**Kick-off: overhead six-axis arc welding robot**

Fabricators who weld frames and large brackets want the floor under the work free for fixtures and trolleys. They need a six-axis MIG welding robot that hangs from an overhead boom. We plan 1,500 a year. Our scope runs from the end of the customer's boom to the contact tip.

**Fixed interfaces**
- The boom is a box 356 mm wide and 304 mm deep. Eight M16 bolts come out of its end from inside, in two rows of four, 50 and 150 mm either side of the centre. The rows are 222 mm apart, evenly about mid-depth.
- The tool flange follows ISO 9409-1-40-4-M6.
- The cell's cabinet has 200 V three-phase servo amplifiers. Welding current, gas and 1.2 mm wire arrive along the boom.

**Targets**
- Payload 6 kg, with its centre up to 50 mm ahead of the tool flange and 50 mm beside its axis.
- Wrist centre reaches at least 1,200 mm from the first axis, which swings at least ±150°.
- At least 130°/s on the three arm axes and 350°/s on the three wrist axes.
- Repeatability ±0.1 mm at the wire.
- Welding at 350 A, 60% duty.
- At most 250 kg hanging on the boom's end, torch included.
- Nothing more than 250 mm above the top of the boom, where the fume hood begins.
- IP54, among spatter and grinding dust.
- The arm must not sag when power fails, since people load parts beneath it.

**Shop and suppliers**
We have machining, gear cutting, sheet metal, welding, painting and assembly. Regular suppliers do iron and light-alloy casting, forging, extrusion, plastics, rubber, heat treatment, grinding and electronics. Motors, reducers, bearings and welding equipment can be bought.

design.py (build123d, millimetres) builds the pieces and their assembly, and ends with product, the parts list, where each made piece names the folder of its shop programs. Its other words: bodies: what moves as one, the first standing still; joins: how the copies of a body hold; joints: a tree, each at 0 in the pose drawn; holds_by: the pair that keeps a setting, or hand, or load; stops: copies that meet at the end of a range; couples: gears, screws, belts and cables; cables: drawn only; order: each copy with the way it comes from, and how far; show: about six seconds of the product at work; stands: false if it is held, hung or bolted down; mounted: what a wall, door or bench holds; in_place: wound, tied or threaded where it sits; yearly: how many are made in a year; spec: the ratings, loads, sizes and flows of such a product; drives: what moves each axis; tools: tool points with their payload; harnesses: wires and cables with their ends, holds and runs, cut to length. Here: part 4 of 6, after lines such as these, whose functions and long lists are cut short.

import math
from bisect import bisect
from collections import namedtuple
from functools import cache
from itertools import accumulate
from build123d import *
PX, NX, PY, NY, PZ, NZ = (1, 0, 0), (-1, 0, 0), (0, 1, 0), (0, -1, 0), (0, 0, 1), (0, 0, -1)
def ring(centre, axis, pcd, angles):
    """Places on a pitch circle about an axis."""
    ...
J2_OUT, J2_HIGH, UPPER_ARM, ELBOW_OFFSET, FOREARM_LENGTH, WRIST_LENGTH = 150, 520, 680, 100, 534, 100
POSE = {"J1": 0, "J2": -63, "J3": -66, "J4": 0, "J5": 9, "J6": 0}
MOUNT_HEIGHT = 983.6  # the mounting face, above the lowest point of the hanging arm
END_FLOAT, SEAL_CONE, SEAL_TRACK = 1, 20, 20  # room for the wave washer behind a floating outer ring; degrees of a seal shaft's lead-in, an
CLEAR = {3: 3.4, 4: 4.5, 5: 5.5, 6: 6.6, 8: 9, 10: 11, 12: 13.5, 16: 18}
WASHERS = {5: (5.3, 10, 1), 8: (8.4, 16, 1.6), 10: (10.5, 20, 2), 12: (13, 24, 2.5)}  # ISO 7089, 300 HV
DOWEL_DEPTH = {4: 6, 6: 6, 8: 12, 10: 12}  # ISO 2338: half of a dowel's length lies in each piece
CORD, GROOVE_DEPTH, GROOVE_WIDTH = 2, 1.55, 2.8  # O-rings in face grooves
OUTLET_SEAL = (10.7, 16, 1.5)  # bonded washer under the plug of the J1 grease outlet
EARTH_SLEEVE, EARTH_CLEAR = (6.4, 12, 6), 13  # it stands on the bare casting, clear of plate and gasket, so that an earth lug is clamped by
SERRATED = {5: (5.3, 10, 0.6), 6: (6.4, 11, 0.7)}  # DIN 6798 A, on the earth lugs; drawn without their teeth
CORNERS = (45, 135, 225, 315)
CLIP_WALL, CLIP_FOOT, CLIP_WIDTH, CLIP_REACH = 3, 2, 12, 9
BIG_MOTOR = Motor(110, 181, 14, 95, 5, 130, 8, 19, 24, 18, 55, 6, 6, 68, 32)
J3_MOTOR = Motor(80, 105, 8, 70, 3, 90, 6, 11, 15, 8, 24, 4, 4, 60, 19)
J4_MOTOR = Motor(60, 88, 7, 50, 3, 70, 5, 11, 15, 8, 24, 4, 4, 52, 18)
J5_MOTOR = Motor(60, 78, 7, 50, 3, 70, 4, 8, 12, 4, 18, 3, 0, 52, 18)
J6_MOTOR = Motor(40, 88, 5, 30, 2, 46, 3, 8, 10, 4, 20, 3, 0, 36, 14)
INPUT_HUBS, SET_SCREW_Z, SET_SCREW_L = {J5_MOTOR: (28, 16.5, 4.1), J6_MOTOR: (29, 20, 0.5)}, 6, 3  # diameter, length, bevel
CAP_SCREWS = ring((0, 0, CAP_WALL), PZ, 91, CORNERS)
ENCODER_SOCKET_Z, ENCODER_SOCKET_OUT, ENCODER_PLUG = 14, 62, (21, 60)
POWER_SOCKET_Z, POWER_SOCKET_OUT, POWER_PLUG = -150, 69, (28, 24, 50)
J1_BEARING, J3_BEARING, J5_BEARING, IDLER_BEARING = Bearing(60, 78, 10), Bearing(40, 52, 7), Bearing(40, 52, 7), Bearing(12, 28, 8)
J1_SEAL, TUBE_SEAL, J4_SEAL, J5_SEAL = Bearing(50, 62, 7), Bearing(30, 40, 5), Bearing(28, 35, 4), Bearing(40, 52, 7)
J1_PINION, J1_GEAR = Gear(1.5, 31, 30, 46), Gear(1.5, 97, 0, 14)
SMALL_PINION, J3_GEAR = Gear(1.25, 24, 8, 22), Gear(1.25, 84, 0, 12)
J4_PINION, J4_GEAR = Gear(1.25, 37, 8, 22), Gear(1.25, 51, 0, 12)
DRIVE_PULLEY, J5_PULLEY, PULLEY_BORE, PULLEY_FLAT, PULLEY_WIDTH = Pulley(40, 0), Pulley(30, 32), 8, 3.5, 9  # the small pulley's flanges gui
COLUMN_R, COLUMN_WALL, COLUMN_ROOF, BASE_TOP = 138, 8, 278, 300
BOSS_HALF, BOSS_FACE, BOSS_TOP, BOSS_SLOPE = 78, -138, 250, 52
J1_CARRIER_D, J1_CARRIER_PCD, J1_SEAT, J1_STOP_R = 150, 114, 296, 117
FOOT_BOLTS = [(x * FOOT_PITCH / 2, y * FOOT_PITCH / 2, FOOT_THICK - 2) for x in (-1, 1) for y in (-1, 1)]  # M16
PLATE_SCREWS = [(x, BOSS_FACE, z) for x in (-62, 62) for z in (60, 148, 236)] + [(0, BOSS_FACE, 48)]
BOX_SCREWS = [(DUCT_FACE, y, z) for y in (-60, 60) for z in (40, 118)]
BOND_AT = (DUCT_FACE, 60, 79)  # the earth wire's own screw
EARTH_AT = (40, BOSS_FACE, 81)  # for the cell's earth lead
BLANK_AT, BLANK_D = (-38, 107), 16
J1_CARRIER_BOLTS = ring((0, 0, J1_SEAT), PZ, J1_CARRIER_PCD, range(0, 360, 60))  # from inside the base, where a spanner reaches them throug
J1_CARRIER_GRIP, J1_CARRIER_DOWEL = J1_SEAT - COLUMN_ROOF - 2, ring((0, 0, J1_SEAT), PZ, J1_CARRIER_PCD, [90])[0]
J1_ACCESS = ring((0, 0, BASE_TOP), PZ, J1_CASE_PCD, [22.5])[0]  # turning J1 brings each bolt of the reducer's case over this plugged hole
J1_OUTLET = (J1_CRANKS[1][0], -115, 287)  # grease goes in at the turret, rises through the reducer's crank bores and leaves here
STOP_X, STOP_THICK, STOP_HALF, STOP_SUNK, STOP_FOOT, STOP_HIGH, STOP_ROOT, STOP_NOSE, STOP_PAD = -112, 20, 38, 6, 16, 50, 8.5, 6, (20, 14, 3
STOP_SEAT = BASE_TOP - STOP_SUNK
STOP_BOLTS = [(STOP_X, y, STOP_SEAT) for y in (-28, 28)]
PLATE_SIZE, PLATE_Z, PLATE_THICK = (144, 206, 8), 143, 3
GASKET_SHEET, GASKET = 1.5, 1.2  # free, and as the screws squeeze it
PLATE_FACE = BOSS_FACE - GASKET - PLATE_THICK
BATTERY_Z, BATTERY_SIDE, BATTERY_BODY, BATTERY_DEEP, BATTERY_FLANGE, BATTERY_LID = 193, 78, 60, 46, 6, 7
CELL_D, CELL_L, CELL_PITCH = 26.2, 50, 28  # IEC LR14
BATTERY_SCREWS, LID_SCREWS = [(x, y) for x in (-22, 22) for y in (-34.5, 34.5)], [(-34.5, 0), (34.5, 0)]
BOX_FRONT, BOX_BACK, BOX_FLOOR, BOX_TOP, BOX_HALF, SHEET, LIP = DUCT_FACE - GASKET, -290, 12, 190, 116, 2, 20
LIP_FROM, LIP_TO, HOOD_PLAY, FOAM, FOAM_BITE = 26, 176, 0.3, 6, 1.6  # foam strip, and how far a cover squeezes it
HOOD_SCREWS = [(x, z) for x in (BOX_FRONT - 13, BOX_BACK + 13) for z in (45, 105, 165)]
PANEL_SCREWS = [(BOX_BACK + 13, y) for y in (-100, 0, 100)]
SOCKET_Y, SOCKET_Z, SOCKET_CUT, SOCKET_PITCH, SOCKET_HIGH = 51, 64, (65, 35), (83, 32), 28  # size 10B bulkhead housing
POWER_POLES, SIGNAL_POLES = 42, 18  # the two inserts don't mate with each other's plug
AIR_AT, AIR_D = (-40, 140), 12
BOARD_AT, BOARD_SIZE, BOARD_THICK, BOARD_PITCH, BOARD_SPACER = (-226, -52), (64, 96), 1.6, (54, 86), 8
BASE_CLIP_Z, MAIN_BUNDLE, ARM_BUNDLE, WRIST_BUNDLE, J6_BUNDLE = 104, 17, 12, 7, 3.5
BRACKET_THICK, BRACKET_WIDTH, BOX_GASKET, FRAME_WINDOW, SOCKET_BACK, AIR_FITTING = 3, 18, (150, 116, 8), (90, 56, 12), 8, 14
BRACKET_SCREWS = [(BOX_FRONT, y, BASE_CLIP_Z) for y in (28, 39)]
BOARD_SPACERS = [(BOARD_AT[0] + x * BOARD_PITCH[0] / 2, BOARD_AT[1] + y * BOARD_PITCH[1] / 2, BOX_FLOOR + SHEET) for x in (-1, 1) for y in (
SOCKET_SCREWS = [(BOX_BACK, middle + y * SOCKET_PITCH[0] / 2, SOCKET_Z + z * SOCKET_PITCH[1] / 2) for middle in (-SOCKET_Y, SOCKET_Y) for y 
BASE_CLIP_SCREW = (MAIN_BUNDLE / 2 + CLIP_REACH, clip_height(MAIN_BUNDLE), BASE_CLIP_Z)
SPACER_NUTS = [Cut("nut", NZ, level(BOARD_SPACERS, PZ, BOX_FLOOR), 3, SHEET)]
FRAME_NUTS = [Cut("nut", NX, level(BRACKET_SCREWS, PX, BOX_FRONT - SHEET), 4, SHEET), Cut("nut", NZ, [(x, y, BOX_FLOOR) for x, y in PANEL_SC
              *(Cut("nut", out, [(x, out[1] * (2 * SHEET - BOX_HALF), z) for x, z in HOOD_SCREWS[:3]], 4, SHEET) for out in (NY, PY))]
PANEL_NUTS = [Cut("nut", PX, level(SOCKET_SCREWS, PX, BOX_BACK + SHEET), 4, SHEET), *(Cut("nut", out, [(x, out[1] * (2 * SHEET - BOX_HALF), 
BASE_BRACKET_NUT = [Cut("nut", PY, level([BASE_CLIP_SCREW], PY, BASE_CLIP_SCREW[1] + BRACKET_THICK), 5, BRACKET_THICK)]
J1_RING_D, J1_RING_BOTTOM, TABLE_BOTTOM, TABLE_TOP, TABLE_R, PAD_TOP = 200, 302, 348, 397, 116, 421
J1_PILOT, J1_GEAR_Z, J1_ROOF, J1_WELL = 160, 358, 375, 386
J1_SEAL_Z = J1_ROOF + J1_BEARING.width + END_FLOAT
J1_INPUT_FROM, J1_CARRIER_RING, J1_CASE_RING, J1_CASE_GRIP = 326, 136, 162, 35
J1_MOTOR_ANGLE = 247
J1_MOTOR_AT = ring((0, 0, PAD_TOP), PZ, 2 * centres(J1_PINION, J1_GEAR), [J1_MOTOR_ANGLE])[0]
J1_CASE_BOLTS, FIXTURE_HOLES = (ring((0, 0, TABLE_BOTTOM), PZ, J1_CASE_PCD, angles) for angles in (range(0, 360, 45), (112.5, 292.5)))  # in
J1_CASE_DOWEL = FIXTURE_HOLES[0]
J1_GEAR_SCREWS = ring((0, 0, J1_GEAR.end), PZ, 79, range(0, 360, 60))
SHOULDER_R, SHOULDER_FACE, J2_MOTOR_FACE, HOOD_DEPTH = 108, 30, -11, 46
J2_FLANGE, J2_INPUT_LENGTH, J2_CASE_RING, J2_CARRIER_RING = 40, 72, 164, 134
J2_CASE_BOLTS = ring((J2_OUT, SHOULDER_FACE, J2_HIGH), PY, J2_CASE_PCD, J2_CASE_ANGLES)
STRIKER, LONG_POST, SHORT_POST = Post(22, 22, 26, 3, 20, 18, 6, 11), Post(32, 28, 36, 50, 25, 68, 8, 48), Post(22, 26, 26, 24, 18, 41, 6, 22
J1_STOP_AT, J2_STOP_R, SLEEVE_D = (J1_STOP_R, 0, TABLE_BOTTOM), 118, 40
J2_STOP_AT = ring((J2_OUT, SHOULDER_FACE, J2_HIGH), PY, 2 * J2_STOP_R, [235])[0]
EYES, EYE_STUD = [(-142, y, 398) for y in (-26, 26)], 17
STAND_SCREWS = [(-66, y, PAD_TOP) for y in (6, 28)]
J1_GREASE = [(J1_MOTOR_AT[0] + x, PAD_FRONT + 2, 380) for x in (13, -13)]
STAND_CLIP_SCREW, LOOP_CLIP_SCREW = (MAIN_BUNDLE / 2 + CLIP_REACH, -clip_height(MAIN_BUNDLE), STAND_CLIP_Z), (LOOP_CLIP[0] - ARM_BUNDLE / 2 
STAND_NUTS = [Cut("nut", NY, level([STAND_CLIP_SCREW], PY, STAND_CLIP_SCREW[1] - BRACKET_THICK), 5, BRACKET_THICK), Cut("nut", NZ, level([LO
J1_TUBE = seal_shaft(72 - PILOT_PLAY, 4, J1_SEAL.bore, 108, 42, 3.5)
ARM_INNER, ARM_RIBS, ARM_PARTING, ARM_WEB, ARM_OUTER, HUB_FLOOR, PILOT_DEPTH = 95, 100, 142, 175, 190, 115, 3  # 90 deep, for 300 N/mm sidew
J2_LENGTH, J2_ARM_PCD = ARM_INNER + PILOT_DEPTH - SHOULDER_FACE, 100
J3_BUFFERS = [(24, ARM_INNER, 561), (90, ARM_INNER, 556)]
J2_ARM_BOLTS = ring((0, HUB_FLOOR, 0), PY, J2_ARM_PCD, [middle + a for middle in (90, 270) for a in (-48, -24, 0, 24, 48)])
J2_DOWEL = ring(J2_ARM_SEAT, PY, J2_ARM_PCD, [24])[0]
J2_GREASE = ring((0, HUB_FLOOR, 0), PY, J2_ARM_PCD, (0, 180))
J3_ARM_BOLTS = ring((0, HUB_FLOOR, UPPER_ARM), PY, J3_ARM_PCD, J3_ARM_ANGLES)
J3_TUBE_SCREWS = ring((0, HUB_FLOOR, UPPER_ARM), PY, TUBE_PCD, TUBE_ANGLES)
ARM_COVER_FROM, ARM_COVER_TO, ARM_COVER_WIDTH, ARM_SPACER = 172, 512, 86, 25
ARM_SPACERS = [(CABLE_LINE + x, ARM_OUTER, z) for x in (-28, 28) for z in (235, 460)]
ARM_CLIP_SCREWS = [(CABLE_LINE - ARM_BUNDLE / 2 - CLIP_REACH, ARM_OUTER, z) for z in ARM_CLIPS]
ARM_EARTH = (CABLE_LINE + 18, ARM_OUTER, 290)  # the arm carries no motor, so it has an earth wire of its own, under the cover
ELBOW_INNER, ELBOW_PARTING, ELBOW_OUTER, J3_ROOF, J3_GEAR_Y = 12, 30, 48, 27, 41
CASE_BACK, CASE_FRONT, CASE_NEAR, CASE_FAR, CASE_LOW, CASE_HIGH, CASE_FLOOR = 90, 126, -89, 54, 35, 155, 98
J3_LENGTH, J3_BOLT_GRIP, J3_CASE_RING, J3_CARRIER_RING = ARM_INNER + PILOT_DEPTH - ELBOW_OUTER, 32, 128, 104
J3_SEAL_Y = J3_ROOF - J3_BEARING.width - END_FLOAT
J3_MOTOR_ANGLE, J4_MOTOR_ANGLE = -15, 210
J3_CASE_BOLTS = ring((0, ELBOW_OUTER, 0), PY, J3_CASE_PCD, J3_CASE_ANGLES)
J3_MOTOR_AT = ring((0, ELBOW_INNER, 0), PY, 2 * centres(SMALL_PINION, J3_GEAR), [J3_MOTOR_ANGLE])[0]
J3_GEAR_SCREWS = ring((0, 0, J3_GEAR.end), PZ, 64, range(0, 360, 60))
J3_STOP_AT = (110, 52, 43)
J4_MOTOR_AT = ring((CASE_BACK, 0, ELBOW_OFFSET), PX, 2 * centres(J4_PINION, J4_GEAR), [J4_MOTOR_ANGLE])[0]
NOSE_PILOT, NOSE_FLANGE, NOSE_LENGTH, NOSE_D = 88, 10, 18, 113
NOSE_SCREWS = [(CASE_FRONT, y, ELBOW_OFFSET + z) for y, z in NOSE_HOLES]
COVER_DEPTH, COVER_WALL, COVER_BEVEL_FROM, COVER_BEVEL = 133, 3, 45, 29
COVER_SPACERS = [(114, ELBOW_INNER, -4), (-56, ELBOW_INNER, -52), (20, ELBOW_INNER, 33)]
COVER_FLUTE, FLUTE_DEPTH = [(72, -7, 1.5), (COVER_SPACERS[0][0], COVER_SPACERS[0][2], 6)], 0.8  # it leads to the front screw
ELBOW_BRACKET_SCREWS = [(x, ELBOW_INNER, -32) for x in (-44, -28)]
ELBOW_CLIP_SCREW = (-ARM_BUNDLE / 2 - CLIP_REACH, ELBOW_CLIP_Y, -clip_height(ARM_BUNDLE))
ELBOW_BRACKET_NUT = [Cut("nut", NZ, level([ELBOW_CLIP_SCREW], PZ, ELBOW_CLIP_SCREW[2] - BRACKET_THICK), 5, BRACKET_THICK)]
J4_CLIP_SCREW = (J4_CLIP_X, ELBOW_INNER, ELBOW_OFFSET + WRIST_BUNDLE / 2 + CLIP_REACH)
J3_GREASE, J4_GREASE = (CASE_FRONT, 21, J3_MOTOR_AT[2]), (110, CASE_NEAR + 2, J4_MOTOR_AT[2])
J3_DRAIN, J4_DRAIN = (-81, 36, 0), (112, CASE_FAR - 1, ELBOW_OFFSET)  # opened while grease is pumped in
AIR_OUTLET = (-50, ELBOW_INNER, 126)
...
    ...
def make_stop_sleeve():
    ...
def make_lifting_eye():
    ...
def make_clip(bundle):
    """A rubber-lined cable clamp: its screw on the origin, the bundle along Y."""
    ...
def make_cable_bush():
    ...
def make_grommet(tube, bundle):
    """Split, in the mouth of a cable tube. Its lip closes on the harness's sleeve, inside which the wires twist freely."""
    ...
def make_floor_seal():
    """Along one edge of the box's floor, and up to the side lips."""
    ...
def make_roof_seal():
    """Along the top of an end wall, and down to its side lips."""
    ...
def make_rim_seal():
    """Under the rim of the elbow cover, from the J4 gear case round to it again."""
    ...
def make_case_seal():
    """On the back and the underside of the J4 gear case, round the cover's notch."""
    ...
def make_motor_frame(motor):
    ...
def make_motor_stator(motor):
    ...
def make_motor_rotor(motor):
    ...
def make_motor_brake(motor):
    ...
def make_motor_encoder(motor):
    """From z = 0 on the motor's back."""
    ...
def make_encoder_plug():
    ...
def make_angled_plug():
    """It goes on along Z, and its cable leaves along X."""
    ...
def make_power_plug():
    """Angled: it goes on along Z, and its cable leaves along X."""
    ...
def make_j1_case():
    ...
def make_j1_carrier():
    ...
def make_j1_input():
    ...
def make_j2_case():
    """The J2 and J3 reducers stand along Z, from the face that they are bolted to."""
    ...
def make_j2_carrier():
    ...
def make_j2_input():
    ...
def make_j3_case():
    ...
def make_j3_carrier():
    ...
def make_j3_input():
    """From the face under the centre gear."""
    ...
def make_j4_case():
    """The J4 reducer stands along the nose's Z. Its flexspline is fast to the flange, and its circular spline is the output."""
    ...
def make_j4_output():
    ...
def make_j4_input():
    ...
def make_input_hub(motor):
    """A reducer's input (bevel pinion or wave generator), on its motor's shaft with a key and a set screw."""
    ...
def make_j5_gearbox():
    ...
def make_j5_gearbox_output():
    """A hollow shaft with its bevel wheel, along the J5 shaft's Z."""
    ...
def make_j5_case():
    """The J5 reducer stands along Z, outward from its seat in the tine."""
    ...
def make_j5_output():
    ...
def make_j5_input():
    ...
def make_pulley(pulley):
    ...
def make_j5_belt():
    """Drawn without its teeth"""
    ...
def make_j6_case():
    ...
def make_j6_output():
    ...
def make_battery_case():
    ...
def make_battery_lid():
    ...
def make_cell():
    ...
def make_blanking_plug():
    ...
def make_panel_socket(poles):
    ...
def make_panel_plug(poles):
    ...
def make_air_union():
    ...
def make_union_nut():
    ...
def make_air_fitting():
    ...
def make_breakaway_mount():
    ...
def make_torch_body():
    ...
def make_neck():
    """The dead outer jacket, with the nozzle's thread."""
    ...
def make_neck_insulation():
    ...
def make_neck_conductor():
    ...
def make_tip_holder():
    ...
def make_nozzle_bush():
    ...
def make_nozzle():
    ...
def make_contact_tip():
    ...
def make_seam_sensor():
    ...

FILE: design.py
def make_wire_feeder():
    length, width, height = FEEDER_SIZE
    with BuildPart() as feeder:
        add(prism(oblong(-length / 2, length / 2, -width / 2, width / 2, 8), PZ, 0, height, 0, 5))
        extrude(oblong(-70, 70, -100, 100, 6), 4)
        holes(NZ, [(x, y, 0) for x, y in FEEDER_FEET], CLEAR[8], 4)
        add(prism(oblong(-70, 70, 50, height - 14, 6), PY, -width / 2, -width / 2 - 4, 0, 2))  # door over the feed rolls
        for x in (-30, 30):
            add(prism(disc(x, FEEDER_OUTLET, 13), PY, -width / 2, -width / 2 - 16, 0, 2))
        add(prism(disc(0, FEEDER_OUTLET, 22), PX, length / 2, length / 2 + FEEDER_SPOUT, 0, 3))
        add(prism(disc(0, FEEDER_OUTLET, 40), PX, -length / 2, -length / 2 - FEEDER_SPOUT, 30, 3))  # wire inlet
        add([prism(disc(*head), PY, width / 2, width / 2 + 3, 0, 1) for head in (FEEDER_CAP, *((x, z, 4.5) for x, z in FEEDER_HEADS))])  # bearing cap and screw heads
    return feeder.part


def make_torch_cable_boot():
    """Where the gas hose and the control cores enter the torch cable's sheath."""
    with BuildPart() as boot:
        add(Plane((0, 0, 0), z_dir=BOOT_WAY) * rod(BOOT_D, -BOOT_LENGTH / 2, BOOT_LENGTH / 2))
        add([Plane((0, 0, 0), z_dir=spout) * rod(12, 10, BOOT_REACH) for spout in BOOT_SPOUTS.values()])
        add(Plane((0, 0, 0), z_dir=BOOT_WAY) * rod(TORCH_CABLE_D, -BOOT_REACH, BOOT_REACH), mode=Mode.SUBTRACT)
    return boot.part


def make_cable_balancer():
    """Its strap round the jib's rail is on the origin, the rail along X; the drum hangs toward +Z."""
    with BuildPart() as balancer:
        half = JIB_SIDE / 2
        add(prism(oblong(-half - 4, half + 4, -half - 4, half + 4, 10), PX, -18, 18))
        add(prism(oblong(-half - STRAP_PLAY, half + STRAP_PLAY, -half - STRAP_PLAY, half, 2 * TUBE_WALL), PX, -18, 18), mode=Mode.SUBTRACT)
        add(rod(12, half + 2, BALANCER_DROP + 46))
        add(rod(18, -half - 12, -half - 2))
        machine(BALANCER_THREAD)
        for side in (-1, 1):
            add(prism(disc(0, BALANCER_DROP, 38), PY, 0, side * 22, 4, 8))
    return balancer.part


# ---------------------------------------------------------------- Where the links and drives stand
def meshed(angle, wheel, pinion):
    """The turn that puts a pinion in mesh when it stands at an angle from the wheel's first tooth."""
    return Rot(0, 0, angle + 180 + (180 + angle * wheel.teeth) / pinion.teeth)


def motor_screws(motor):
    return seats(ring((0, 0, -motor.flange), PZ, motor.pcd, CORNERS), NZ)


def nut_seats(frame, cuts):
    return [frame * at for cut in cuts for at in seats(cut.at, cut.out)]


def motor_back(motor):
    return seat((0, 0, -motor.length), NZ)


BASE = Pos(0, 0, MOUNT_HEIGHT) * Rot(0, 180, 0)
TURRET = BASE * Rot(0, 0, POSE["J1"])
ARM = TURRET * Pos(J2_OUT, 0, J2_HIGH) * Rot(0, POSE["J2"], 0)
ELBOW = ARM * Pos(0, 0, UPPER_ARM) * Rot(0, -POSE["J3"], 0)
FOREARM = ELBOW * Pos(FOREARM_LENGTH, 0, ELBOW_OFFSET) * Rot(POSE["J4"], 0, 0)
WRIST = FOREARM * Rot(0, -POSE["J5"], 0)
HAND = WRIST * Rot(POSE["J6"], 0, 0) * seat((WRIST_FRONT, 0, 0), PX, NZ)
FLANGE = HAND * Pos(0, 0, J6_OUTPUT_END)

TOOL = FLANGE * Pos(0, 0, FLANGE_LENGTH)
MOUNT = TOOL * Pos(0, 0, INSULATOR_THICK)
TORCH = MOUNT * TORCH_SEAT
NECK = TORCH * Pos(TORCH_OFFSET, 0, 0)
TIP = NECK * NECK_TIP
LINER = [NECK * Pos(0, 0, TORCH_BACK), NECK * Pos(0, 0, NECK_RUN), NECK * NECK_BENT, TIP * Pos(0, 0, TIP_SEAT - TIP_STUD)]

M1 = TURRET * seat(J1_MOTOR_AT, NZ)
M2 = TURRET * seat((J2_OUT, J2_MOTOR_FACE, J2_HIGH), PY, NX)
M3 = ELBOW * seat(J3_MOTOR_AT, PY, NX)
M4 = ELBOW * seat(J4_MOTOR_AT, PX, NY)
M5 = FOREARM * seat((BEVEL_BACK, 0, 0), PX)
M6 = WRIST * seat((WRIST_FRONT - PILOT_DEPTH, 0, 0), PX)
CAPS = [M1 * motor_back(BIG_MOTOR), M2 * motor_back(BIG_MOTOR)]
ENCODER_PLUGS = [cap * seat((ENCODER_SOCKET_OUT, 0, ENCODER_SOCKET_Z), PX) for cap in CAPS]
POWER_PLUGS = [motor * seat((POWER_SOCKET_OUT, 0, POWER_SOCKET_Z), PX, NY) for motor in (M1, M2)]
SET_SCREWS = [frame * seat((0.01 - motor.shaft / 2 - SET_SCREW_L, 0, motor.collar_l + SET_SCREW_Z), NX) for frame, motor in zip((M5, M6), INPUT_HUBS)]
SHAFT1 = M1 * meshed(-J1_MOTOR_ANGLE, J1_GEAR, J1_PINION)
SHAFT3 = ELBOW * seat(J3_MOTOR_AT, PY) * meshed(-J3_MOTOR_ANGLE, J3_GEAR, SMALL_PINION)
SHAFT4 = ELBOW * seat(J4_MOTOR_AT, PX) * meshed(J4_MOTOR_ANGLE, J4_GEAR, J4_PINION)
SHAFT5 = FOREARM * seat((J5_SHAFT_X, -PULLEY_FACE, 0), PY)
IDLER = FOREARM * seat((IDLER_AT[0], -IDLER_FACE, IDLER_AT[1]), PY)
NOSE = ELBOW * seat((CASE_FRONT, 0, ELBOW_OFFSET), PX)
WHEEL1, WHEEL3, WHEEL4 = TURRET * Pos(0, 0, J1_GEAR_Z), ELBOW * seat((0, J3_GEAR_Y, 0), NY), NOSE * Pos(0, 0, -J4_GEAR_HUB)
CASE2, CARRIER2 = TURRET * seat((J2_OUT, SHOULDER_FACE, J2_HIGH), PY), ARM * seat((0, SHOULDER_FACE, 0), PY)
CASE3, CARRIER3 = ELBOW * seat((0, ELBOW_OUTER, 0), PY), ARM * seat((0, ELBOW_OUTER, UPPER_ARM), PY)
OUTPUT4, SPINDLE_AT = (FOREARM * seat((x - FOREARM_LENGTH, 0, 0), PX) for x in (CASE_FRONT, SPINDLE_X))
CASE5, OUTPUT5 = (link * seat((0, -J5_SEAT, 0), NY) for link in (FOREARM, WRIST))
CASE6 = WRIST * seat((WRIST_FRONT, 0, 0), PX)
PULLEYS = [SHAFT5, CASE5 * Pos(0, 0, PULLEY_FACE - J5_SEAT - PULLEY_WIDTH)]
TRUNNION_AT = WRIST * seat((0, TRUNNION_SEAT + TRUNNION_LENGTH, 0), NY)
TINES = [FOREARM * seat((0, -TINE_FACE, 0), NY), FOREARM * seat((0, TINE_FACE, 0), PY)]
SIDE = BASE * seat((0, BOSS_FACE, 0), NY)
EARTHS = [BASE * seat(EARTH_AT, NY), BASE * seat(BOND_AT, NX)]
BATTERY = BASE * seat((0, PLATE_FACE, BATTERY_Z), NY)
SOCKETS = [BASE * seat((BOX_BACK, y, SOCKET_Z), NX, x) for y, x in ((SOCKET_Y, PY), (-SOCKET_Y, NY))]
JIB, FEEDER = BASE * Rot(0, 0, JIB_SWING), BASE * FEEDER_SEAT.location
PIVOT = JIB * seat((0, 0, POST_TOP), NZ)
BALANCER = JIB * Pos(BALANCER_AT, 0, JIB_Z + JIB_DROP)
DROP, RAIL = JIB * Pos(JIB_REACH, 0, JIB_Z - JIB_SIDE / 2), JIB * seat((JIB_REACH + JIB_SIDE / 2, 0, JIB_Z + JIB_DROP), PX)
GUSSETS = [JIB * seat((JIB_REACH + side * JIB_SIDE / 2, -BOOM_PLATE / 2, z - side * JIB_SIDE / 2), PY, (side, 0, 0)) for side, z in ((1, JIB_Z + JIB_DROP), (-1, JIB_Z))]
CROSS_BOLTS = nut_seats(RAIL, [RAIL_STOP]) + nut_seats(DROP, [SLING_PIN])
BOOM_FLANGE = BASE * seat((BOOM_SEAM, 0, -BOOM_DEEP / 2), PX)
# The torch cable holds the wire's liner, the gas hose, the welding current's copper and the control cores in one sheath. It is 2.7 m long, of which the
# stretched arm takes 2.5 at either end of J1. It slides through the sling's ring and hangs in a loop from the balancer's cord, which pays it out
# as the arm reaches; here it is one line, whose loop only swings with the jib
TORCH_CABLE = [(455, 10, -23), (529, 80, 135), (556, 115, 346), (680, 490, 450), (732, 535, 302), (646, 350, 165), (545, 65, 297), (473, -80, 420), (414, -130, 482), (322, -150, 520),
               (227, -115, 562), (165, -40, 640), (165, -5, 740)]
BOOT = BASE * Pos(TORCH_CABLE[0])
SQUEEZED, BEDDED = GROOVE_DEPTH / 2, Pos(0, 0, (GASKET - GASKET_SHEET) / 2)
WRIST_END = WRIST * seat((WRIST_BACK, 0, 0), NX)

MAIN_CLIPS = [BASE * seat(BASE_CLIP_SCREW, NY, NX), TURRET * seat(STAND_CLIP_SCREW, PY, NX)]
ARM_CLAMPS = [TURRET * seat(LOOP_CLIP_SCREW, PZ), *(ARM * at for at in seats(ARM_CLIP_SCREWS, PY)), ELBOW * seat(ELBOW_CLIP_SCREW, PZ)]
WRIST_CLAMPS, TINE_CLAMP = [ELBOW * seat(J4_CLIP_SCREW, NY, NZ), FOREARM * seat(FORK_CLIP_SCREW, PY, PZ)], FOREARM * seat(TINE_CLIP_SCREW, PY, PZ)
CLAMPS = [*MAIN_CLIPS, *ARM_CLAMPS, *WRIST_CLAMPS, TINE_CLAMP]
CLAMP_NUTS = nut_seats(BASE, BASE_BRACKET_NUT) + nut_seats(TURRET, STAND_NUTS) + nut_seats(ELBOW, ELBOW_BRACKET_NUT)
BUSH = WRIST * seat((0, BUSH_SEAT, 0), PY)
J1_POST, J2_POST, J3_POST = TURRET * seat(J1_STOP_AT, NZ), TURRET * seat(J2_STOP_AT, PY), ELBOW * seat(J3_STOP_AT, PY)
STOP_PADS = [BASE * seat((STOP_X, out[1] * STOP_NOSE, STOP_SEAT + STOP_HIGH - STOP_PAD[1] / 2), out) for out in (NY, PY)]
NIPPLES = [TURRET * seat(J1_GREASE[0], NY), ARM * seat(J2_GREASE[0], PY), ELBOW * seat(J3_GREASE, PX), ELBOW * seat(J4_GREASE, NY)]
DRAINS = [TURRET * seat(J1_GREASE[1], NY), ARM * seat(J2_GREASE[1], PY), TINES[0] * Pos(0, 0, GASKET) * Pos(LEAK_PORT), ELBOW * seat(J3_DRAIN, NX), ELBOW * seat(J4_DRAIN, PY)]

if __name__ == "__main__":
    assembly = Compound(children=[
        BASE * make_base(),  # Base-1
        BASE * Pos(0, 0, J1_SEAT - 4) * make_j1_cable_tube(),  # J1 cable tube-1
        BASE * Pos(0, 0, J1_SEAT + SQUEEZED) * make_o_ring(J1_CARRIER_RING),  # J1 carrier O-ring-1
        BASE * Pos(0, 0, J1_SEAT + GROOVE_WIDTH - CORD / 2) * make_o_ring(J1_SEAL.bore),  # J1 tube O-ring-1
        BASE * make_j1_carrier(),  # J1 carrier-1
        BASE * seat(J1_CARRIER_DOWEL, PZ) * Pos(0, 0, -DOWEL_DEPTH[10]) * make_dowel(10),  # J1 carrier dowel-1
        *[BASE * at * make_washer(*WASHERS[12]) for at in seats(J1_CARRIER_BOLTS, NZ, J1_CARRIER_GRIP)],  # J1 carrier washer
        *[BASE * at * make_cap_screw(12, 40) for at in seats(J1_CARRIER_BOLTS, NZ, J1_CARRIER_GRIP + WASHERS[12][2])],  # J1 carrier bolt
        BASE * seat((STOP_X - STOP_THICK / 2, 0, STOP_SEAT), PX) * make_stop_block(),  # Stop block-1
        *[BASE * at * make_cap_screw(10, 35) for at in seats(STOP_BOLTS, PZ, STOP_FOOT)],  # Stop block bolt
        *[at * make_stop_pad() for at in STOP_PADS],  # Stop pad
        BASE * seat(J1_OUTLET, NY) * make_washer(*OUTLET_SEAL),  # J1 outlet washer-1
        BASE * seat(J1_OUTLET, NY) * Pos(0, 0, OUTLET_SEAL[2]) * make_button_screw(10, 12),  # J1 outlet plug-1
        BASE * Pos(0, 0, J1_SEAT - 4 + J1_TUBE.outside[-1][1]) * make_grommet(J1_TUBE, MAIN_BUNDLE),  # J1 grommet-1
        SIDE * BEDDED * make_plate_gasket(),  # Plate gasket-1
        SIDE * Pos(0, 0, GASKET) * make_battery_plate(),  # Battery plate-1
        *[BASE * at * make_cap_screw(6, 12) for at in seats(PLATE_SCREWS, NY, GASKET + PLATE_THICK)],  # Plate screw
        *[at * make_washer(*EARTH_SLEEVE) for at in EARTHS],  # Earth sleeve
        EARTHS[0] * Pos(0, 0, EARTH_SLEEVE[2]) * make_washer(*SERRATED[6]),  # Earth washer-1
        EARTHS[0] * Pos(0, 0, EARTH_SLEEVE[2] + SERRATED[6][2]) * make_cap_screw(6, 16),  # Earth screw-1
        *[BASE * at * make_blanking_plug() for at in [seat((BLANK_AT[0], PLATE_FACE, BLANK_AT[1]), NY), seat((*J1_ACCESS[:2], COLUMN_ROOF), NZ)]],  # Blanking plug
        BATTERY * make_battery_case(),  # Battery case-1
        *[BATTERY * at * make_button_screw(3, 8) for at in [Pos(x, y, BATTERY_FLANGE - 2.5) for x, y in BATTERY_SCREWS]],  # Battery case screw
        *[BATTERY * Pos(0, 0, BATTERY_FLANGE - CELL_L) * at * make_cell() for at in GridLocations(CELL_PITCH, CELL_PITCH, 2, 2).locations],  # Cell
        BATTERY * Pos(0, 0, BATTERY_FLANGE) * make_battery_lid(),  # Battery lid-1
        *[BATTERY * at * make_button_screw(4, 8) for at in [Pos(x, y, BATTERY_FLANGE + 3) for x, y in LID_SCREWS]],  # Battery lid screw
        BASE * seat((BOX_FRONT, 0, 0), PX) * BEDDED * make_box_gasket(),  # Box gasket-1
        BASE * make_box_frame(),  # Box frame-1
        *[BASE * at * make_cap_screw(6, 12) for at in seats(BOX_SCREWS, NX, GASKET + SHEET)],  # Box screw
        BASE * make_base_bracket(),  # Base bracket-1
        *[BASE * at * make_cap_screw(4, 8) for at in seats(BRACKET_SCREWS, PX, BRACKET_THICK)],  # Base bracket screw
        *[BASE * at * make_spacer(3, BOARD_SPACER, 5) for at in seats(BOARD_SPACERS, PZ)],  # Board spacer
        BASE * Pos(*BOARD_AT, BOX_FLOOR + SHEET + BOARD_SPACER) * make_junction_board(),  # Junction board-1
        *[BASE * at * make_button_screw(3, 6) for at in seats(BOARD_SPACERS, PZ, BOARD_SPACER + BOARD_THICK)],  # Board screw
        BASE * make_connector_panel(),  # Connector panel-1
        *[BASE * at * make_cap_screw(4, 8) for at in [Pos(x, y, BOX_FLOOR + 2 * SHEET) for x, y in PANEL_SCREWS]],  # Panel screw
        SOCKETS[0] * make_panel_socket(POWER_POLES),  # Panel socket-1
        SOCKETS[1] * make_panel_socket(SIGNAL_POLES),  # Signal socket-1
        *[BASE * at * make_cap_screw(4, 10) for at in seats(SOCKET_SCREWS, NX, 4)],  # Socket screw
        SOCKETS[0] * Pos(0, 0, SOCKET_HIGH) * make_panel_plug(POWER_POLES),  # Panel plug-1
        SOCKETS[1] * Pos(0, 0, SOCKET_HIGH) * make_panel_plug(SIGNAL_POLES),  # Signal plug-1
        BASE * seat((BOX_BACK, *AIR_AT), NX) * make_air_union(),  # Air union-1
        BASE * seat((BOX_BACK + SHEET, *AIR_AT), PX) * make_union_nut(),  # Union nut-1
        *[at * make_weld_nut(4) for at in nut_seats(BASE, FRAME_NUTS + PANEL_NUTS)],  # Box nut
        *[at * make_weld_nut(3) for at in nut_seats(BASE, SPACER_NUTS)],  # Spacer nut
        *[at * make_weld_nut(5) for at in CLAMP_NUTS],  # Clamp nut
        EARTHS[1] * Pos(0, 0, EARTH_SLEEVE[2]) * make_washer(*SERRATED[6]),  # Bonding washer-1
        EARTHS[1] * Pos(0, 0, EARTH_SLEEVE[2] + SERRATED[6][2]) * make_cap_screw(6, 16),  # Bonding screw-1
        *[BASE * at * make_floor_seal() for at in [Pos(0, side * (BOX_HALF - SHEET + FOAM_BITE - FOAM / 2), 0) for side in (-1, 1)]],  # Floor seal
        *[BASE * at * make_roof_seal() for at in [Pos(BOX_FRONT - SHEET - FOAM, 0, 0), Pos(BOX_BACK + SHEET, 0, 0)]],  # Roof seal
        BASE * make_box_hood(),  # Box hood-1
        *[BASE * at * make_button_screw(4, 8) for at in [seat((x, out[1] * BOX_HALF, z), out) for out in (NY, PY) for x, z in HOOD_SCREWS]],  # Hood screw
        *[at * make_clip(MAIN_BUNDLE) for at in MAIN_CLIPS],  # Main clamp
        TURRET * make_j1_case(),  # J1 case-1
        TURRET * make_j1_input(),  # J1 input-1
        WHEEL1 * make_j1_centre_gear(),  # J1 centre gear-1
        *[WHEEL1 * at * make_cap_screw(5, 16) for at in seats(J1_GEAR_SCREWS, PZ, -5)],  # J1 gear screw
        TURRET * Pos(0, 0, J1_ROOF) * make_inner_ring(J1_BEARING),  # J1 bearing inner ring-1
        TURRET * Pos(0, 0, J1_ROOF) * make_outer_ring(J1_BEARING),  # J1 bearing outer ring-1
        TURRET * Pos(0, 0, J1_SEAL_Z - END_FLOAT) * make_wave_washer(J1_BEARING),  # J1 wave washer-1
        TURRET * seat((0, 0, J1_SEAL_Z + J1_SEAL.width), NZ) * make_oil_seal(J1_SEAL),  # J1 seal-1
        TURRET * Pos(0, 0, TABLE_BOTTOM - SQUEEZED) * make_o_ring(J1_CASE_RING),  # J1 case O-ring-1
        TURRET * make_turret(),  # Turret-1
        TURRET * seat(J1_CASE_DOWEL, PZ) * Pos(0, 0, -DOWEL_DEPTH[10]) * make_dowel(10),  # J1 case dowel-1
        *[TURRET * at * make_cap_screw(10, 55) for at in seats(J1_CASE_BOLTS, NZ, J1_CASE_GRIP)],  # J1 case bolt
        J1_POST * make_striker(),  # Striker-1
        J1_POST * Pos(0, 0, STRIKER.screw_seat) * make_cap_screw(6, 45),  # Striker screw-1
        M1 * make_motor_frame(BIG_MOTOR),  # Large motor frame-1
        M1 * make_motor_stator(BIG_MOTOR),  # Large motor stator-1
        M1 * make_motor_brake(BIG_MOTOR),  # Large motor brake-1
        CAPS[0] * make_motor_encoder(BIG_MOTOR),  # Large motor encoder-1
        SHAFT1 * make_motor_rotor(BIG_MOTOR),  # Large motor rotor-1
        M2 * make_motor_frame(BIG_MOTOR),  # Large motor frame-2
        M2 * make_motor_stator(BIG_MOTOR),  # Large motor stator-2
        M2 * make_motor_brake(BIG_MOTOR),  # Large motor brake-2
        CAPS[1] * make_motor_encoder(BIG_MOTOR),  # Large motor encoder-2
        M2 * make_motor_rotor(BIG_MOTOR),  # Large motor rotor-2
        *[at * Pos(0, 0, -SQUEEZED) * make_o_ring(BIG_MOTOR.pilot + 2) for at in (M1, M2)],  # Large motor O-ring
        *[M1 * at * make_cap_screw(8, 30) for at in motor_screws(BIG_MOTOR)],  # J1 motor screw
        *[M2 * at * make_cap_screw(8, 30) for at in motor_screws(BIG_MOTOR)],  # J2 motor screw
        *[at * make_encoder_cap() for at in CAPS],  # Encoder cap
        *[CAPS[0] * at * make_cap_screw(3, 6) for at in seats(CAP_SCREWS, PZ)],  # J1 cap screw
        *[CAPS[1] * at * make_cap_screw(3, 6) for at in seats(CAP_SCREWS, PZ)],  # J2 cap screw
        ENCODER_PLUGS[0] * make_encoder_plug(),  # Encoder plug-1
        ENCODER_PLUGS[1] * make_angled_plug(),  # Angled encoder plug-1
        *[at * make_power_plug() for at in POWER_PLUGS],  # Power plug
        SHAFT1 * Pos(0, 0, BIG_MOTOR.collar_l) * make_j1_pinion(),  # J1 pinion-1
        SHAFT1 * Pos(0, 0, BIG_MOTOR.shaft_l + 0.5) * make_washer(6.4, 24, 2),  # J1 pinion washer-1
        SHAFT1 * Pos(0, 0, BIG_MOTOR.shaft_l + 2.5) * make_cap_screw(6, 16),  # J1 pinion screw-1
        CASE2 * make_j2_case(),  # J2 case-1
        CASE2 * Pos(0, 0, SQUEEZED) * make_o_ring(J2_CASE_RING),  # J2 case O-ring-1
        *[TURRET * at * make_cap_screw(8, 55) for at in seats(J2_CASE_BOLTS, PY, J2_FLANGE)],  # J2 case bolt
        M2 * Pos(0, 0, BIG_MOTOR.collar_l) * make_j2_input(),  # J2 input-1
        M2 * Pos(0, 0, BIG_MOTOR.collar_l + J2_INPUT_LENGTH) * make_cap_screw(6, 50),  # J2 draw bolt-1
        J2_POST * make_long_stop_post(),  # Long stop post-1
        J2_POST * make_stop_sleeve(),  # Stop sleeve-1
        J2_POST * Pos(0, 0, LONG_POST.screw_seat) * make_cap_screw(8, 90),  # Long post screw-1
        *[TURRET * at * make_lifting_eye() for at in seats(EYES, PZ)],  # Lifting eye
        TURRET * make_cable_stand(),  # Cable stand-1
        *[TURRET * at * make_cap_screw(6, 14) for at in seats(STAND_SCREWS, PZ, BRACKET_THICK)],  # Stand screw
        *[at * make_clip(ARM_BUNDLE) for at in ARM_CLAMPS],  # Arm clamp
        CARRIER2 * make_j2_carrier(),  # J2 carrier-1
        CARRIER2 * Pos(0, 0, J2_LENGTH - SQUEEZED) * make_o_ring(J2_CARRIER_RING),  # J2 carrier O-ring-1
        ARM * make_upper_arm(),  # Upper arm-1
        ARM * seat(J2_DOWEL, PY) * Pos(0, 0, -DOWEL_DEPTH[10]) * make_dowel(10),  # J2 dowel-1
        *[ARM * at * make_washer(*WASHERS[10]) for at in seats(J2_ARM_BOLTS, PY)],  # J2 arm washer
        *[ARM * at * make_cap_screw(10, 35) for at in seats(J2_ARM_BOLTS, PY, WASHERS[10][2])],  # J2 arm bolt
        ARM * seat(ARM_EARTH, PY) * make_washer(*SERRATED[5]),  # Arm earth washer-1
        ARM * seat(ARM_EARTH, PY) * Pos(0, 0, SERRATED[5][2]) * make_cap_screw(5, 8),  # Arm earth screw-1

        *[ARM * at * make_spacer(5, ARM_SPACER, 8) for at in seats(ARM_SPACERS, PY)],  # Arm spacer
        ARM * make_arm_cover(),  # Arm cover-1
        *[ARM * at * make_button_screw(5, 10) for at in seats(ARM_SPACERS, PY, ARM_SPACER + SHEET)],  # Arm cover screw
        CARRIER3 * make_j3_carrier(),  # J3 carrier-1
        CARRIER3 * Pos(0, 0, J3_LENGTH - SQUEEZED) * make_o_ring(J3_CARRIER_RING),  # J3 carrier O-ring-1
        CARRIER3 * Pos(0, 0, J3_LENGTH - CORD / 2) * make_o_ring(TUBE_SEAL.bore),  # J3 tube O-ring-1
        *[ARM * at * make_washer(*WASHERS[8]) for at in seats(J3_ARM_BOLTS, PY)],  # J3 arm washer
        *[ARM * at * make_cap_screw(8, 30) for at in seats(J3_ARM_BOLTS, PY, WASHERS[8][2])],  # J3 arm bolt
        ARM * seat((0, HUB_FLOOR + 4, UPPER_ARM), NY) * make_j3_cable_tube(),  # J3 cable tube-1
        *[ARM * at * make_button_screw(4, 12) for at in seats(J3_TUBE_SCREWS, PY, 4)],  # J3 tube screw
        ARM * seat((0, HUB_FLOOR + 4, UPPER_ARM), PY) * make_grommet(J3_TUBE, ARM_BUNDLE),  # J3 grommet-1
        *[ARM * at * make_buffer() for at in seats(J3_BUFFERS, NY)],  # Buffer
        *[at * make_grease_nipple() for at in NIPPLES],  # Grease nipple
        *[at * make_button_screw(6, 6) for at in DRAINS],  # Drain plug
        ELBOW * make_elbow_housing(),  # Elbow housing-1
        J3_POST * make_short_stop_post(),  # Short stop post-1
        J3_POST * Pos(0, 0, SHORT_POST.screw_seat) * make_cap_screw(6, 60),  # Short post screw-1
        CASE3 * make_j3_case(),  # J3 case-1
        CASE3 * Pos(0, 0, SQUEEZED) * make_o_ring(J3_CASE_RING),  # J3 case O-ring-1
        *[ELBOW * at * make_cap_screw(6, 45) for at in seats(J3_CASE_BOLTS, PY, J3_BOLT_GRIP)],  # J3 case bolt
        WHEEL3 * make_j3_input(),  # J3 input-1
        WHEEL3 * make_j3_centre_gear(),  # J3 centre gear-1
        *[WHEEL3 * at * make_cap_screw(4, 12) for at in seats(J3_GEAR_SCREWS, PZ, -5)],  # J3 gear screw
        ELBOW * seat((0, J3_ROOF, 0), NY) * make_inner_ring(J3_BEARING),  # J3 bearing inner ring-1
        ELBOW * seat((0, J3_ROOF, 0), NY) * make_outer_ring(J3_BEARING),  # J3 bearing outer ring-1
        ELBOW * seat((0, J3_SEAL_Y, 0), PY) * make_wave_washer(J3_BEARING),  # J3 wave washer-1
        ELBOW * seat((0, J3_SEAL_Y - TUBE_SEAL.width, 0), PY) * make_oil_seal(TUBE_SEAL),  # Tube seal-1
        M3 * make_motor_frame(J3_MOTOR),  # J3 motor frame-1
        M3 * make_motor_stator(J3_MOTOR),  # J3 motor stator-1
        M3 * make_motor_brake(J3_MOTOR),  # J3 motor brake-1
        M3 * motor_back(J3_MOTOR) * make_motor_encoder(J3_MOTOR),  # J3 motor encoder-1
        SHAFT3 * make_motor_rotor(J3_MOTOR),  # J3 motor rotor-1
        M3 * Pos(0, 0, -SQUEEZED) * make_o_ring(J3_MOTOR.pilot + 2),  # J3 motor O-ring-1
        *[M3 * at * make_cap_screw(6, 16) for at in motor_screws(J3_MOTOR)],  # J3 motor screw
        SHAFT3 * Pos(0, 0, J3_MOTOR.collar_l) * make_small_pinion(),  # Small pinion-1
        SHAFT4 * Pos(0, 0, J4_MOTOR.collar_l) * make_j4_pinion(),  # J4 pinion-1
        *[at * Pos(0, 0, J3_MOTOR.shaft_l + 0.5) * make_washer(4.3, 16, 1.2) for at in (SHAFT3, SHAFT4)],  # Pinion washer
        *[at * Pos(0, 0, J3_MOTOR.shaft_l + 1.7) * make_cap_screw(4, 12) for at in (SHAFT3, SHAFT4)],  # Pinion screw
        M4 * make_motor_frame(J4_MOTOR),  # J4 motor frame-1
        M4 * make_motor_stator(J4_MOTOR),  # J4 motor stator-1
        M4 * make_motor_brake(J4_MOTOR),  # J4 motor brake-1
        M4 * motor_back(J4_MOTOR) * make_motor_encoder(J4_MOTOR),  # J4 motor encoder-1
        SHAFT4 * make_motor_rotor(J4_MOTOR),  # J4 motor rotor-1
        M4 * Pos(0, 0, -SQUEEZED) * make_o_ring(J4_MOTOR.pilot + 2),  # J4 motor O-ring-1
        *[M4 * at * make_cap_screw(5, 16) for at in motor_screws(J4_MOTOR)],  # J4 motor screw
        NOSE * make_nose(),  # Nose-1
        *[ELBOW * at * make_cap_screw(6, 20) for at in seats(NOSE_SCREWS, PX, NOSE_FLANGE - 1)],  # Nose screw
        NOSE * make_j4_case(),  # J4 flexspline-1
        NOSE * make_j4_input(),  # J4 wave generator-1
        OUTPUT4 * make_j4_output(),  # J4 circular spline-1
        *[NOSE * at * make_cap_screw(4, 30) for at in seats(J4_CASE_SCREWS, PZ, J4_CASE_GRIP)],  # J4 case screw
        ELBOW * seat((CASE_FLOOR - J4_SEAL.width, 0, ELBOW_OFFSET), PX) * make_oil_seal(J4_SEAL),  # J4 seal-1
        ELBOW * make_elbow_bracket(),  # Elbow bracket-1
        *[ELBOW * at * make_cap_screw(5, 10) for at in seats(ELBOW_BRACKET_SCREWS, NY, BRACKET_THICK)],  # Elbow bracket screw
        *[at * make_clip(WRIST_BUNDLE) for at in WRIST_CLAMPS],  # Wrist clamp
        ELBOW * seat(AIR_OUTLET, NY) * make_air_fitting(),  # Air fitting-1
        *[ELBOW * at * make_spacer(5, COVER_DEPTH - COVER_WALL, 8) for at in seats(COVER_SPACERS, NY)],  # Cover spacer
        ELBOW * make_rim_seal(),  # Rim seal-1
        ELBOW * make_case_seal(),  # Case seal-1
        ELBOW * make_elbow_cover(),  # Elbow cover-1
        *[ELBOW * at * make_button_screw(5, 12) for at in seats(COVER_SPACERS[:1], NY, COVER_DEPTH - FLUTE_DEPTH) + seats(COVER_SPACERS[1:], NY, COVER_DEPTH)],  # Elbow cover screw
        SPINDLE_AT * make_spindle(),  # Spindle-1
        WHEEL4 * make_j4_gear(),  # J4 gear-1
        *[WHEEL4 * at * make_cap_screw(4, 25) for at in seats(J4_GEAR_SCREWS, NZ)],  # J4 gear screw
        SPINDLE_AT * seat((0, 0, SPINDLE_SEAT + J4_TUBE_FLANGE), NZ) * make_j4_cable_tube(),  # J4 cable tube-1
        OUTPUT4 * Pos(0, 0, J4_OUTPUT_END - CORD / 2) * make_o_ring(J4_SEAL.bore),  # J4 tube O-ring-1
        *[SPINDLE_AT * at * make_dowel(6) for at in seats(J4_DOWELS, PZ, -DOWEL_DEPTH[6])],  # J4 dowel
        *[SPINDLE_AT * at * make_cap_screw(4, 12) for at in seats(J4_OUTPUT_SCREWS, PZ, -J4_OUTPUT_SUNK)],  # J4 output screw
        *[SPINDLE_AT * at * make_washer(*WASHERS[5]) for at in seats(SPINDLE_SCREWS, PZ, ROOT_GRIP)],  # Spindle washer
        *[SPINDLE_AT * at * make_cap_screw(5, 20) for at in seats(SPINDLE_SCREWS, PZ, ROOT_GRIP + WASHERS[5][2])],  # Spindle screw
        BUSH * make_cable_bush(),  # Cable bush-1
        FOREARM * make_forearm(),  # Forearm-1
        FOREARM * make_j5_gearbox(),  # J5 gearbox-1
        SHAFT5 * make_j5_gearbox_output(),  # J5 bevel wheel-1
        M5 * make_input_hub(J5_MOTOR),  # J5 bevel pinion-1
        *[FOREARM * at * make_button_screw(4, 16) for at in seats(BEVEL_SCREWS, PX, BEVEL_FLANGE)],  # J5 gearbox screw
        M5 * make_motor_frame(J5_MOTOR),  # J5 motor frame-1
        M5 * make_motor_stator(J5_MOTOR),  # J5 motor stator-1
        M5 * make_motor_brake(J5_MOTOR),  # J5 motor brake-1
        M5 * motor_back(J5_MOTOR) * make_motor_encoder(J5_MOTOR),  # J5 motor encoder-1
        M5 * make_motor_rotor(J5_MOTOR),  # J5 motor rotor-1
        *[M5 * at * make_cap_screw(4, 16) for at in motor_screws(J5_MOTOR)],  # J5 motor screw
        SHAFT5 * make_j5_shaft(),  # J5 shaft-1
        SHAFT5 * Pos(0, 0, PULLEY_FACE + BEVEL_HALF) * make_cap_screw(4, 45),  # J5 draw bolt-1
        PULLEYS[0] * make_pulley(DRIVE_PULLEY),  # Drive pulley-1
        PULLEYS[1] * make_pulley(J5_PULLEY),  # J5 pulley-1
        *[at * seat((PULLEY_FLAT + SET_SCREW_L, 0, PULLEY_WIDTH / 2), PX) * make_set_screw() for at in PULLEYS],  # Pulley set screw
        FOREARM * seat((0, -BELT_PLANE, 0), NY) * make_j5_belt(),  # J5 belt-1
        IDLER * make_idler_stud(),  # Idler stud-1
        IDLER * make_inner_ring(IDLER_BEARING),  # Idler bearing inner ring-1
        IDLER * make_outer_ring(IDLER_BEARING),  # Idler bearing outer ring-1
        IDLER * seat((IDLER_THROW, 0, -IDLER_END), NZ) * make_button_screw(4, 35),  # Idler screw-1
        CASE5 * make_j5_case(),  # J5 circular spline-1
        CASE5 * make_j5_input(),  # J5 wave generator-1
        OUTPUT5 * make_j5_output(),  # J5 flexspline-1
        *[FOREARM * at * make_cap_screw(3, 16) for at in seats(J5_CASE_SCREWS, NY, J5_CASE_GRIP)],  # J5 case screw
        TINES[1] * Pos(0, 0, TINE_FLOOR - TINE_FACE - J5_BEARING.width) * make_inner_ring(J5_BEARING),  # J5 bearing inner ring-1
        TINES[1] * Pos(0, 0, TINE_FLOOR - TINE_FACE - J5_BEARING.width) * make_outer_ring(J5_BEARING),  # J5 bearing outer ring-1
        TINES[1] * Pos(0, 0, FORK_GAP - TINE_FACE + 0.3) * make_oil_seal(J5_SEAL),  # J5 seal-1
        *[at * BEDDED * make_fork_gasket() for at in TINES],  # Fork gasket
        TINES[0] * Pos(0, 0, GASKET) * make_gear_cover(),  # Gear cover-1
        TINES[1] * Pos(0, 0, GASKET) * make_cable_cover(),  # Cable cover-1
        *[TINES[0] * at * make_button_screw(4, 16) for at in [Pos(x, y, GASKET + GEAR_COVER_SEAT) for x, y in FORK_SCREWS]],  # Gear cover screw
        *[TINES[0] * at * make_button_screw(5, 16) for at in [Pos(x, y, GASKET + GEAR_COVER_SEAT) for x, y in FORK_BOLTS]],  # Gear cover bolt
        *[TINES[1] * at * make_button_screw(4, 12) for at in [Pos(x, y, GASKET + FORK_COVER_THICK) for x, y in FORK_SCREWS]],  # Cable cover screw
        *[TINES[1] * at * make_button_screw(5, 12) for at in [Pos(x, y, GASKET + FORK_COVER_THICK) for x, y in FORK_BOLTS]],  # Cable cover bolt
        TINE_CLAMP * make_clip(J6_BUNDLE),  # Tine clamp-1
        *[at * Pos(0, 0, CLIP_FOOT) * make_cap_screw(5, 10) for at in CLAMPS],  # Clamp screw
        WRIST * make_wrist_housing(),  # Wrist housing-1
        *[WRIST * at * make_diamond_pin(J5_DIAMOND) for at in [seat((x, y, z), NY, (x, 0, z)) for x, y, z in J5_DOWELS]],  # J5 dowel
        *[WRIST * at * make_cap_screw(5, 12) for at in seats(J5_OUTPUT_SCREWS, PY, J5_OUTPUT_GRIP)],  # J5 output screw
        TRUNNION_AT * make_trunnion(),  # Trunnion-1
        *[TRUNNION_AT * at * make_cap_screw(4, 30) for at in seats(TRUNNION_SCREWS, NZ, -5)],  # Trunnion screw
        WRIST_END * BEDDED * make_wrist_gasket(),  # Wrist gasket-1
        WRIST_END * Pos(0, 0, GASKET) * make_wrist_lid(),  # Wrist lid-1
        *[WRIST * at * make_button_screw(3, 8) for at in seats(WRIST_LID_SCREWS, NX, GASKET + SHEET)],  # Wrist lid screw
        M6 * make_motor_frame(J6_MOTOR),  # J6 motor frame-1
        M6 * make_motor_stator(J6_MOTOR),  # J6 motor stator-1
        M6 * make_motor_brake(J6_MOTOR),  # J6 motor brake-1
        M6 * motor_back(J6_MOTOR) * make_motor_encoder(J6_MOTOR),  # J6 motor encoder-1
        M6 * make_motor_rotor(J6_MOTOR),  # J6 motor rotor-1
        *[M6 * at * make_cap_screw(3, 10) for at in motor_screws(J6_MOTOR)],  # J6 motor screw
        CASE6 * make_j6_case(),  # J6 circular spline-1
        M6 * make_input_hub(J6_MOTOR),  # J6 wave generator-1
        *[at * make_set_screw() for at in SET_SCREWS],  # Hub set screw
        *[WRIST * at * make_cap_screw(4, 20) for at in seats(J6_SCREWS, PX, J6_FLANGE)],  # J6 case screw
        HAND * make_j6_output(),  # J6 flexspline-1
        FLANGE * make_tool_flange(),  # Tool flange-1
        *[FLANGE * at * make_cap_screw(4, 20) for at in seats(FLANGE_SCREWS, PZ, -9)],  # Flange screw
        FLANGE * Pos(TOOL_PCD / 2, 0, FLANGE_LENGTH - 7) * make_dowel(DOWEL_D),  # Dowel-1
        TOOL * make_insulator(),  # Insulator-1
        *[TOOL * at * make_washer(6.4, 12, 1.6) for at in seats(INSULATOR_SCREWS, PZ, -10)],  # Insulator washer
        *[TOOL * at * make_cap_screw(6, 16) for at in seats(INSULATOR_SCREWS, PZ, -8.4)],  # Insulator screw
        MOUNT * make_breakaway_mount(),  # Breakaway mount-1
        *[TOOL * at * make_cap_screw(5, 12) for at in seats(MOUNT_SCREWS, PZ, MOUNT_FLANGE)],  # Mount screw
        TORCH * make_torch_holder(),  # Torch holder-1
        *[TORCH * at * make_dowel(4) for at in seats(TORCH_DOWELS[::2], PZ, -DOWEL_DEPTH[4])],  # Torch dowel
        TORCH * seat(HOLDER_DOWELS[1], NZ) * make_diamond_pin(TORCH_DIAMOND),  # Torch diamond pin-1
        *[TORCH * at * make_cap_screw(6, 20) for at in seats(HOLDER_SCREWS, PZ, -7)],  # Holder screw
        TORCH * seat(CLAMP_SCREW, NY) * make_cap_screw(6, 40),  # Torch clamp screw-1
        TORCH * make_sensor_block(),  # Sensor block-1
        *[TORCH * at * make_cap_screw(5, 25) for at in seats(BLOCK_SCREWS, NZ)],  # Block screw
        TORCH * make_seam_sensor(),  # Seam sensor-1
        *[TORCH * at * make_cap_screw(5, 20) for at in seats(SENSOR_SCREWS, PX)],  # Sensor screw
        NECK * make_torch_body(),  # Torch body-1
        NECK * make_neck(),  # Neck-1
        NECK * make_neck_insulation(),  # Neck insulation-1
        NECK * make_neck_conductor(),  # Neck conductor-1
        TIP * make_tip_holder(),  # Tip holder-1
        TIP * Pos(0, 0, TIP_SEAT) * make_contact_tip(),  # Contact tip-1
        TIP * make_nozzle_bush(),  # Nozzle bush-1
        TIP * Pos(0, 0, NOZZLE_FROM) * make_nozzle(),  # Nozzle-1
        BASE * make_boom_pad(),  # Boom pad-1
        *[BASE * at * make_dowel(8) for at in seats(PAD_DOWELS, PZ, -DOWEL_DEPTH[8])],  # Foot dowel
        *[BASE * at * make_boom_side() for at in seats([(0, -BOOM_HALF, 0), (0, BOOM_HALF + BOOM_PLATE, 0)], NY)],  # Boom side
        BASE * make_boom_deck(),  # Boom deck-1
        BOOM_FLANGE * make_boom_flange(),  # Boom flange-1
        *[at * make_weld_nut(16) for at in nut_seats(BOOM_FLANGE, FLANGE_NUTS)],  # Flange nut
        *[BASE * at * make_boom_lug() for at in seats([(0, -FLANGE_HALF, 0), (0, FLANGE_HALF + BOOM_PLATE, 0)], NY)],  # Boom lug
        *[at * Pos(0, 0, BOOM_PLATE) * make_button_screw(6, 16) for at in nut_seats(BOOM_FLANGE, LUG_THREADS)],  # Lug screw
        JIB * Pos(0, 0, POST_TOP) * make_jib_post(),  # Jib post-1
        PIVOT * make_post_cap(),  # Post cap-1
        PIVOT * make_jib_pin(),  # Jib pin-1
        PIVOT * Pos(0, 0, HUB_FROM) * make_jib_hub(),  # Jib hub-1
        *[PIVOT * at * make_jib_bush() for at in [seat((0, 0, HUB_FROM), NZ), seat((0, 0, HUB_FROM + HUB_LENGTH), PZ)]],  # Jib bush
        PIVOT * Pos(0, 0, PIVOT_TOP) * make_washer(*PIVOT_WASHER),  # Pivot washer-1
        PIVOT * Pos(0, 0, PIVOT_TOP + PIVOT_WASHER[2]) * make_cap_screw(8, 16),  # Pivot screw-1
        JIB * seat((ARM_COPE, 0, JIB_Z), PX) * make_jib_arm(),  # Jib arm-1
        PIVOT * seat((JIB_STOP_R, -BOOM_PLATE / 2, POST_TOP - JIB_Z - JIB_SIDE / 2), PY) * make_jib_stop(),  # Jib stop-1
        DROP * make_jib_drop(),  # Jib drop-1
        RAIL * make_jib_rail(),  # Jib rail-1
        *[at * make_jib_gusset() for at in GUSSETS],  # Jib gusset
        *[at * make_button_screw(8, 55) for at in CROSS_BOLTS],  # Cross bolt
        *[at * seat((0, 0, -JIB_SIDE), NZ) * make_lock_nut() for at in CROSS_BOLTS],  # Cross bolt nut
        *[BASE * at * make_washer(17, 30, 3) for at in seats(FOOT_BOLTS, PZ)],  # Foot washer
        *[BASE * at * make_cap_screw(16, 40) for at in seats(FOOT_BOLTS, PZ, 3)],  # Foot bolt
        FEEDER * make_wire_feeder(),  # Wire feeder-1
        *[FEEDER * at * make_cap_screw(8, 12) for at in [Pos(x, y, 4) for x, y in FEEDER_FEET]],  # Feeder screw
        BALANCER * make_cable_balancer(),  # Cable balancer-1
        BALANCER * seat((0, 0, -JIB_SIDE / 2 - 16), NZ) * make_cap_screw(8, 16),  # Balancer screw-1
        BOOT * make_torch_cable_boot(),  # Torch cable boot-1
    ])

# ---------------------------------------------------------------- The product
COPIES = {
    "J1 carrier washer": 6, "J1 carrier bolt": 6, "Plate screw": 7, "Battery case screw": 4, "Cell": 4, "Battery lid screw": 2, "Box screw": 4, "Base bracket screw": 2,
    "Board spacer": 4, "Board screw": 4, "Panel screw": 3, "Socket screw": 8, "Box nut": 25, "Spacer nut": 4, "Clamp nut": 4, "Hood screw": 12, "Main clamp": 2,
    "J1 gear screw": 6, "J1 case bolt": 8, "Large motor frame": 2, "Large motor stator": 2, "Large motor brake": 2, "Large motor encoder": 2,
    "Large motor rotor": 2, "Large motor O-ring": 2, "J1 motor screw": 4, "J2 motor screw": 4, "Encoder cap": 2, "J1 cap screw": 4, "J2 cap screw": 4,
    "Power plug": 2, "J2 case bolt": 12, "Lifting eye": 2, "Stand screw": 2, "Arm clamp": 4, "J2 arm washer": 10, "J2 arm bolt": 10, "Arm spacer": 4, "Arm cover screw": 4,
    "J3 arm bolt": 8, "J3 tube screw": 2, "Buffer": 2, "Grease nipple": 4, "Drain plug": 5, "J3 case bolt": 8, "J3 gear screw": 6, "J3 motor screw": 4, "Pinion washer": 2,
    "Pinion screw": 2, "J4 motor screw": 4, "Nose screw": 6, "Elbow bracket screw": 2, "Cover spacer": 3, "Elbow cover screw": 3, "J4 gear screw": 6, "Spindle screw": 8,
    "J5 gearbox screw": 4, "J5 motor screw": 4, "Fork gasket": 2, "Gear cover screw": 7, "Gear cover bolt": 2, "Cable cover screw": 7, "Cable cover bolt": 2,
    "Clamp screw": 9, "Trunnion screw": 4, "Wrist lid screw": 4, "J6 motor screw": 4, "Hub set screw": 2, "J6 case screw": 8, "Flange screw": 6, "Insulator washer": 4,
    "Insulator screw": 4, "Mount screw": 4, "Holder screw": 2, "Block screw": 2, "Sensor screw": 2, "Boom side": 2, "Foot washer": 4, "Foot bolt": 4, "Feeder screw": 4,
    "Stop block bolt": 2, "Stop pad": 2, "Floor seal": 2, "Roof seal": 2, "J3 arm washer": 8, "J4 case screw": 12, "J4 dowel": 2, "J4 output screw": 16,
    "Wrist clamp": 2, "Pulley set screw": 2, "J5 case screw": 12, "J5 dowel": 2, "J5 output screw": 4, "Torch dowel": 2, "Flange nut": 8, "Jib gusset": 2, "Cross bolt": 2,
    "Cross bolt nut": 2, "Earth sleeve": 2, "Blanking plug": 2, "Spindle washer": 8, "Foot dowel": 2, "Boom lug": 2, "Lug screw": 14, "Jib bush": 2
}
YELLOW, YELLOW_PLASTIC, RED, ORANGE, BOOM_GREY = "#f2c714 paint", "#f2c714 plastic", "#d8352f plastic", "#e2571e plastic", "#55505a paint"
BLACK, STEEL, RUBBER = "blackened steel", "steel", "black rubber"
A356, GEAR_STEEL, ALLOY, C45 = "aluminium A356", "case-hardening steel 16MnCr5", "alloy steel 42CrMo4", "steel C45"  # the links' castings are aged to T6
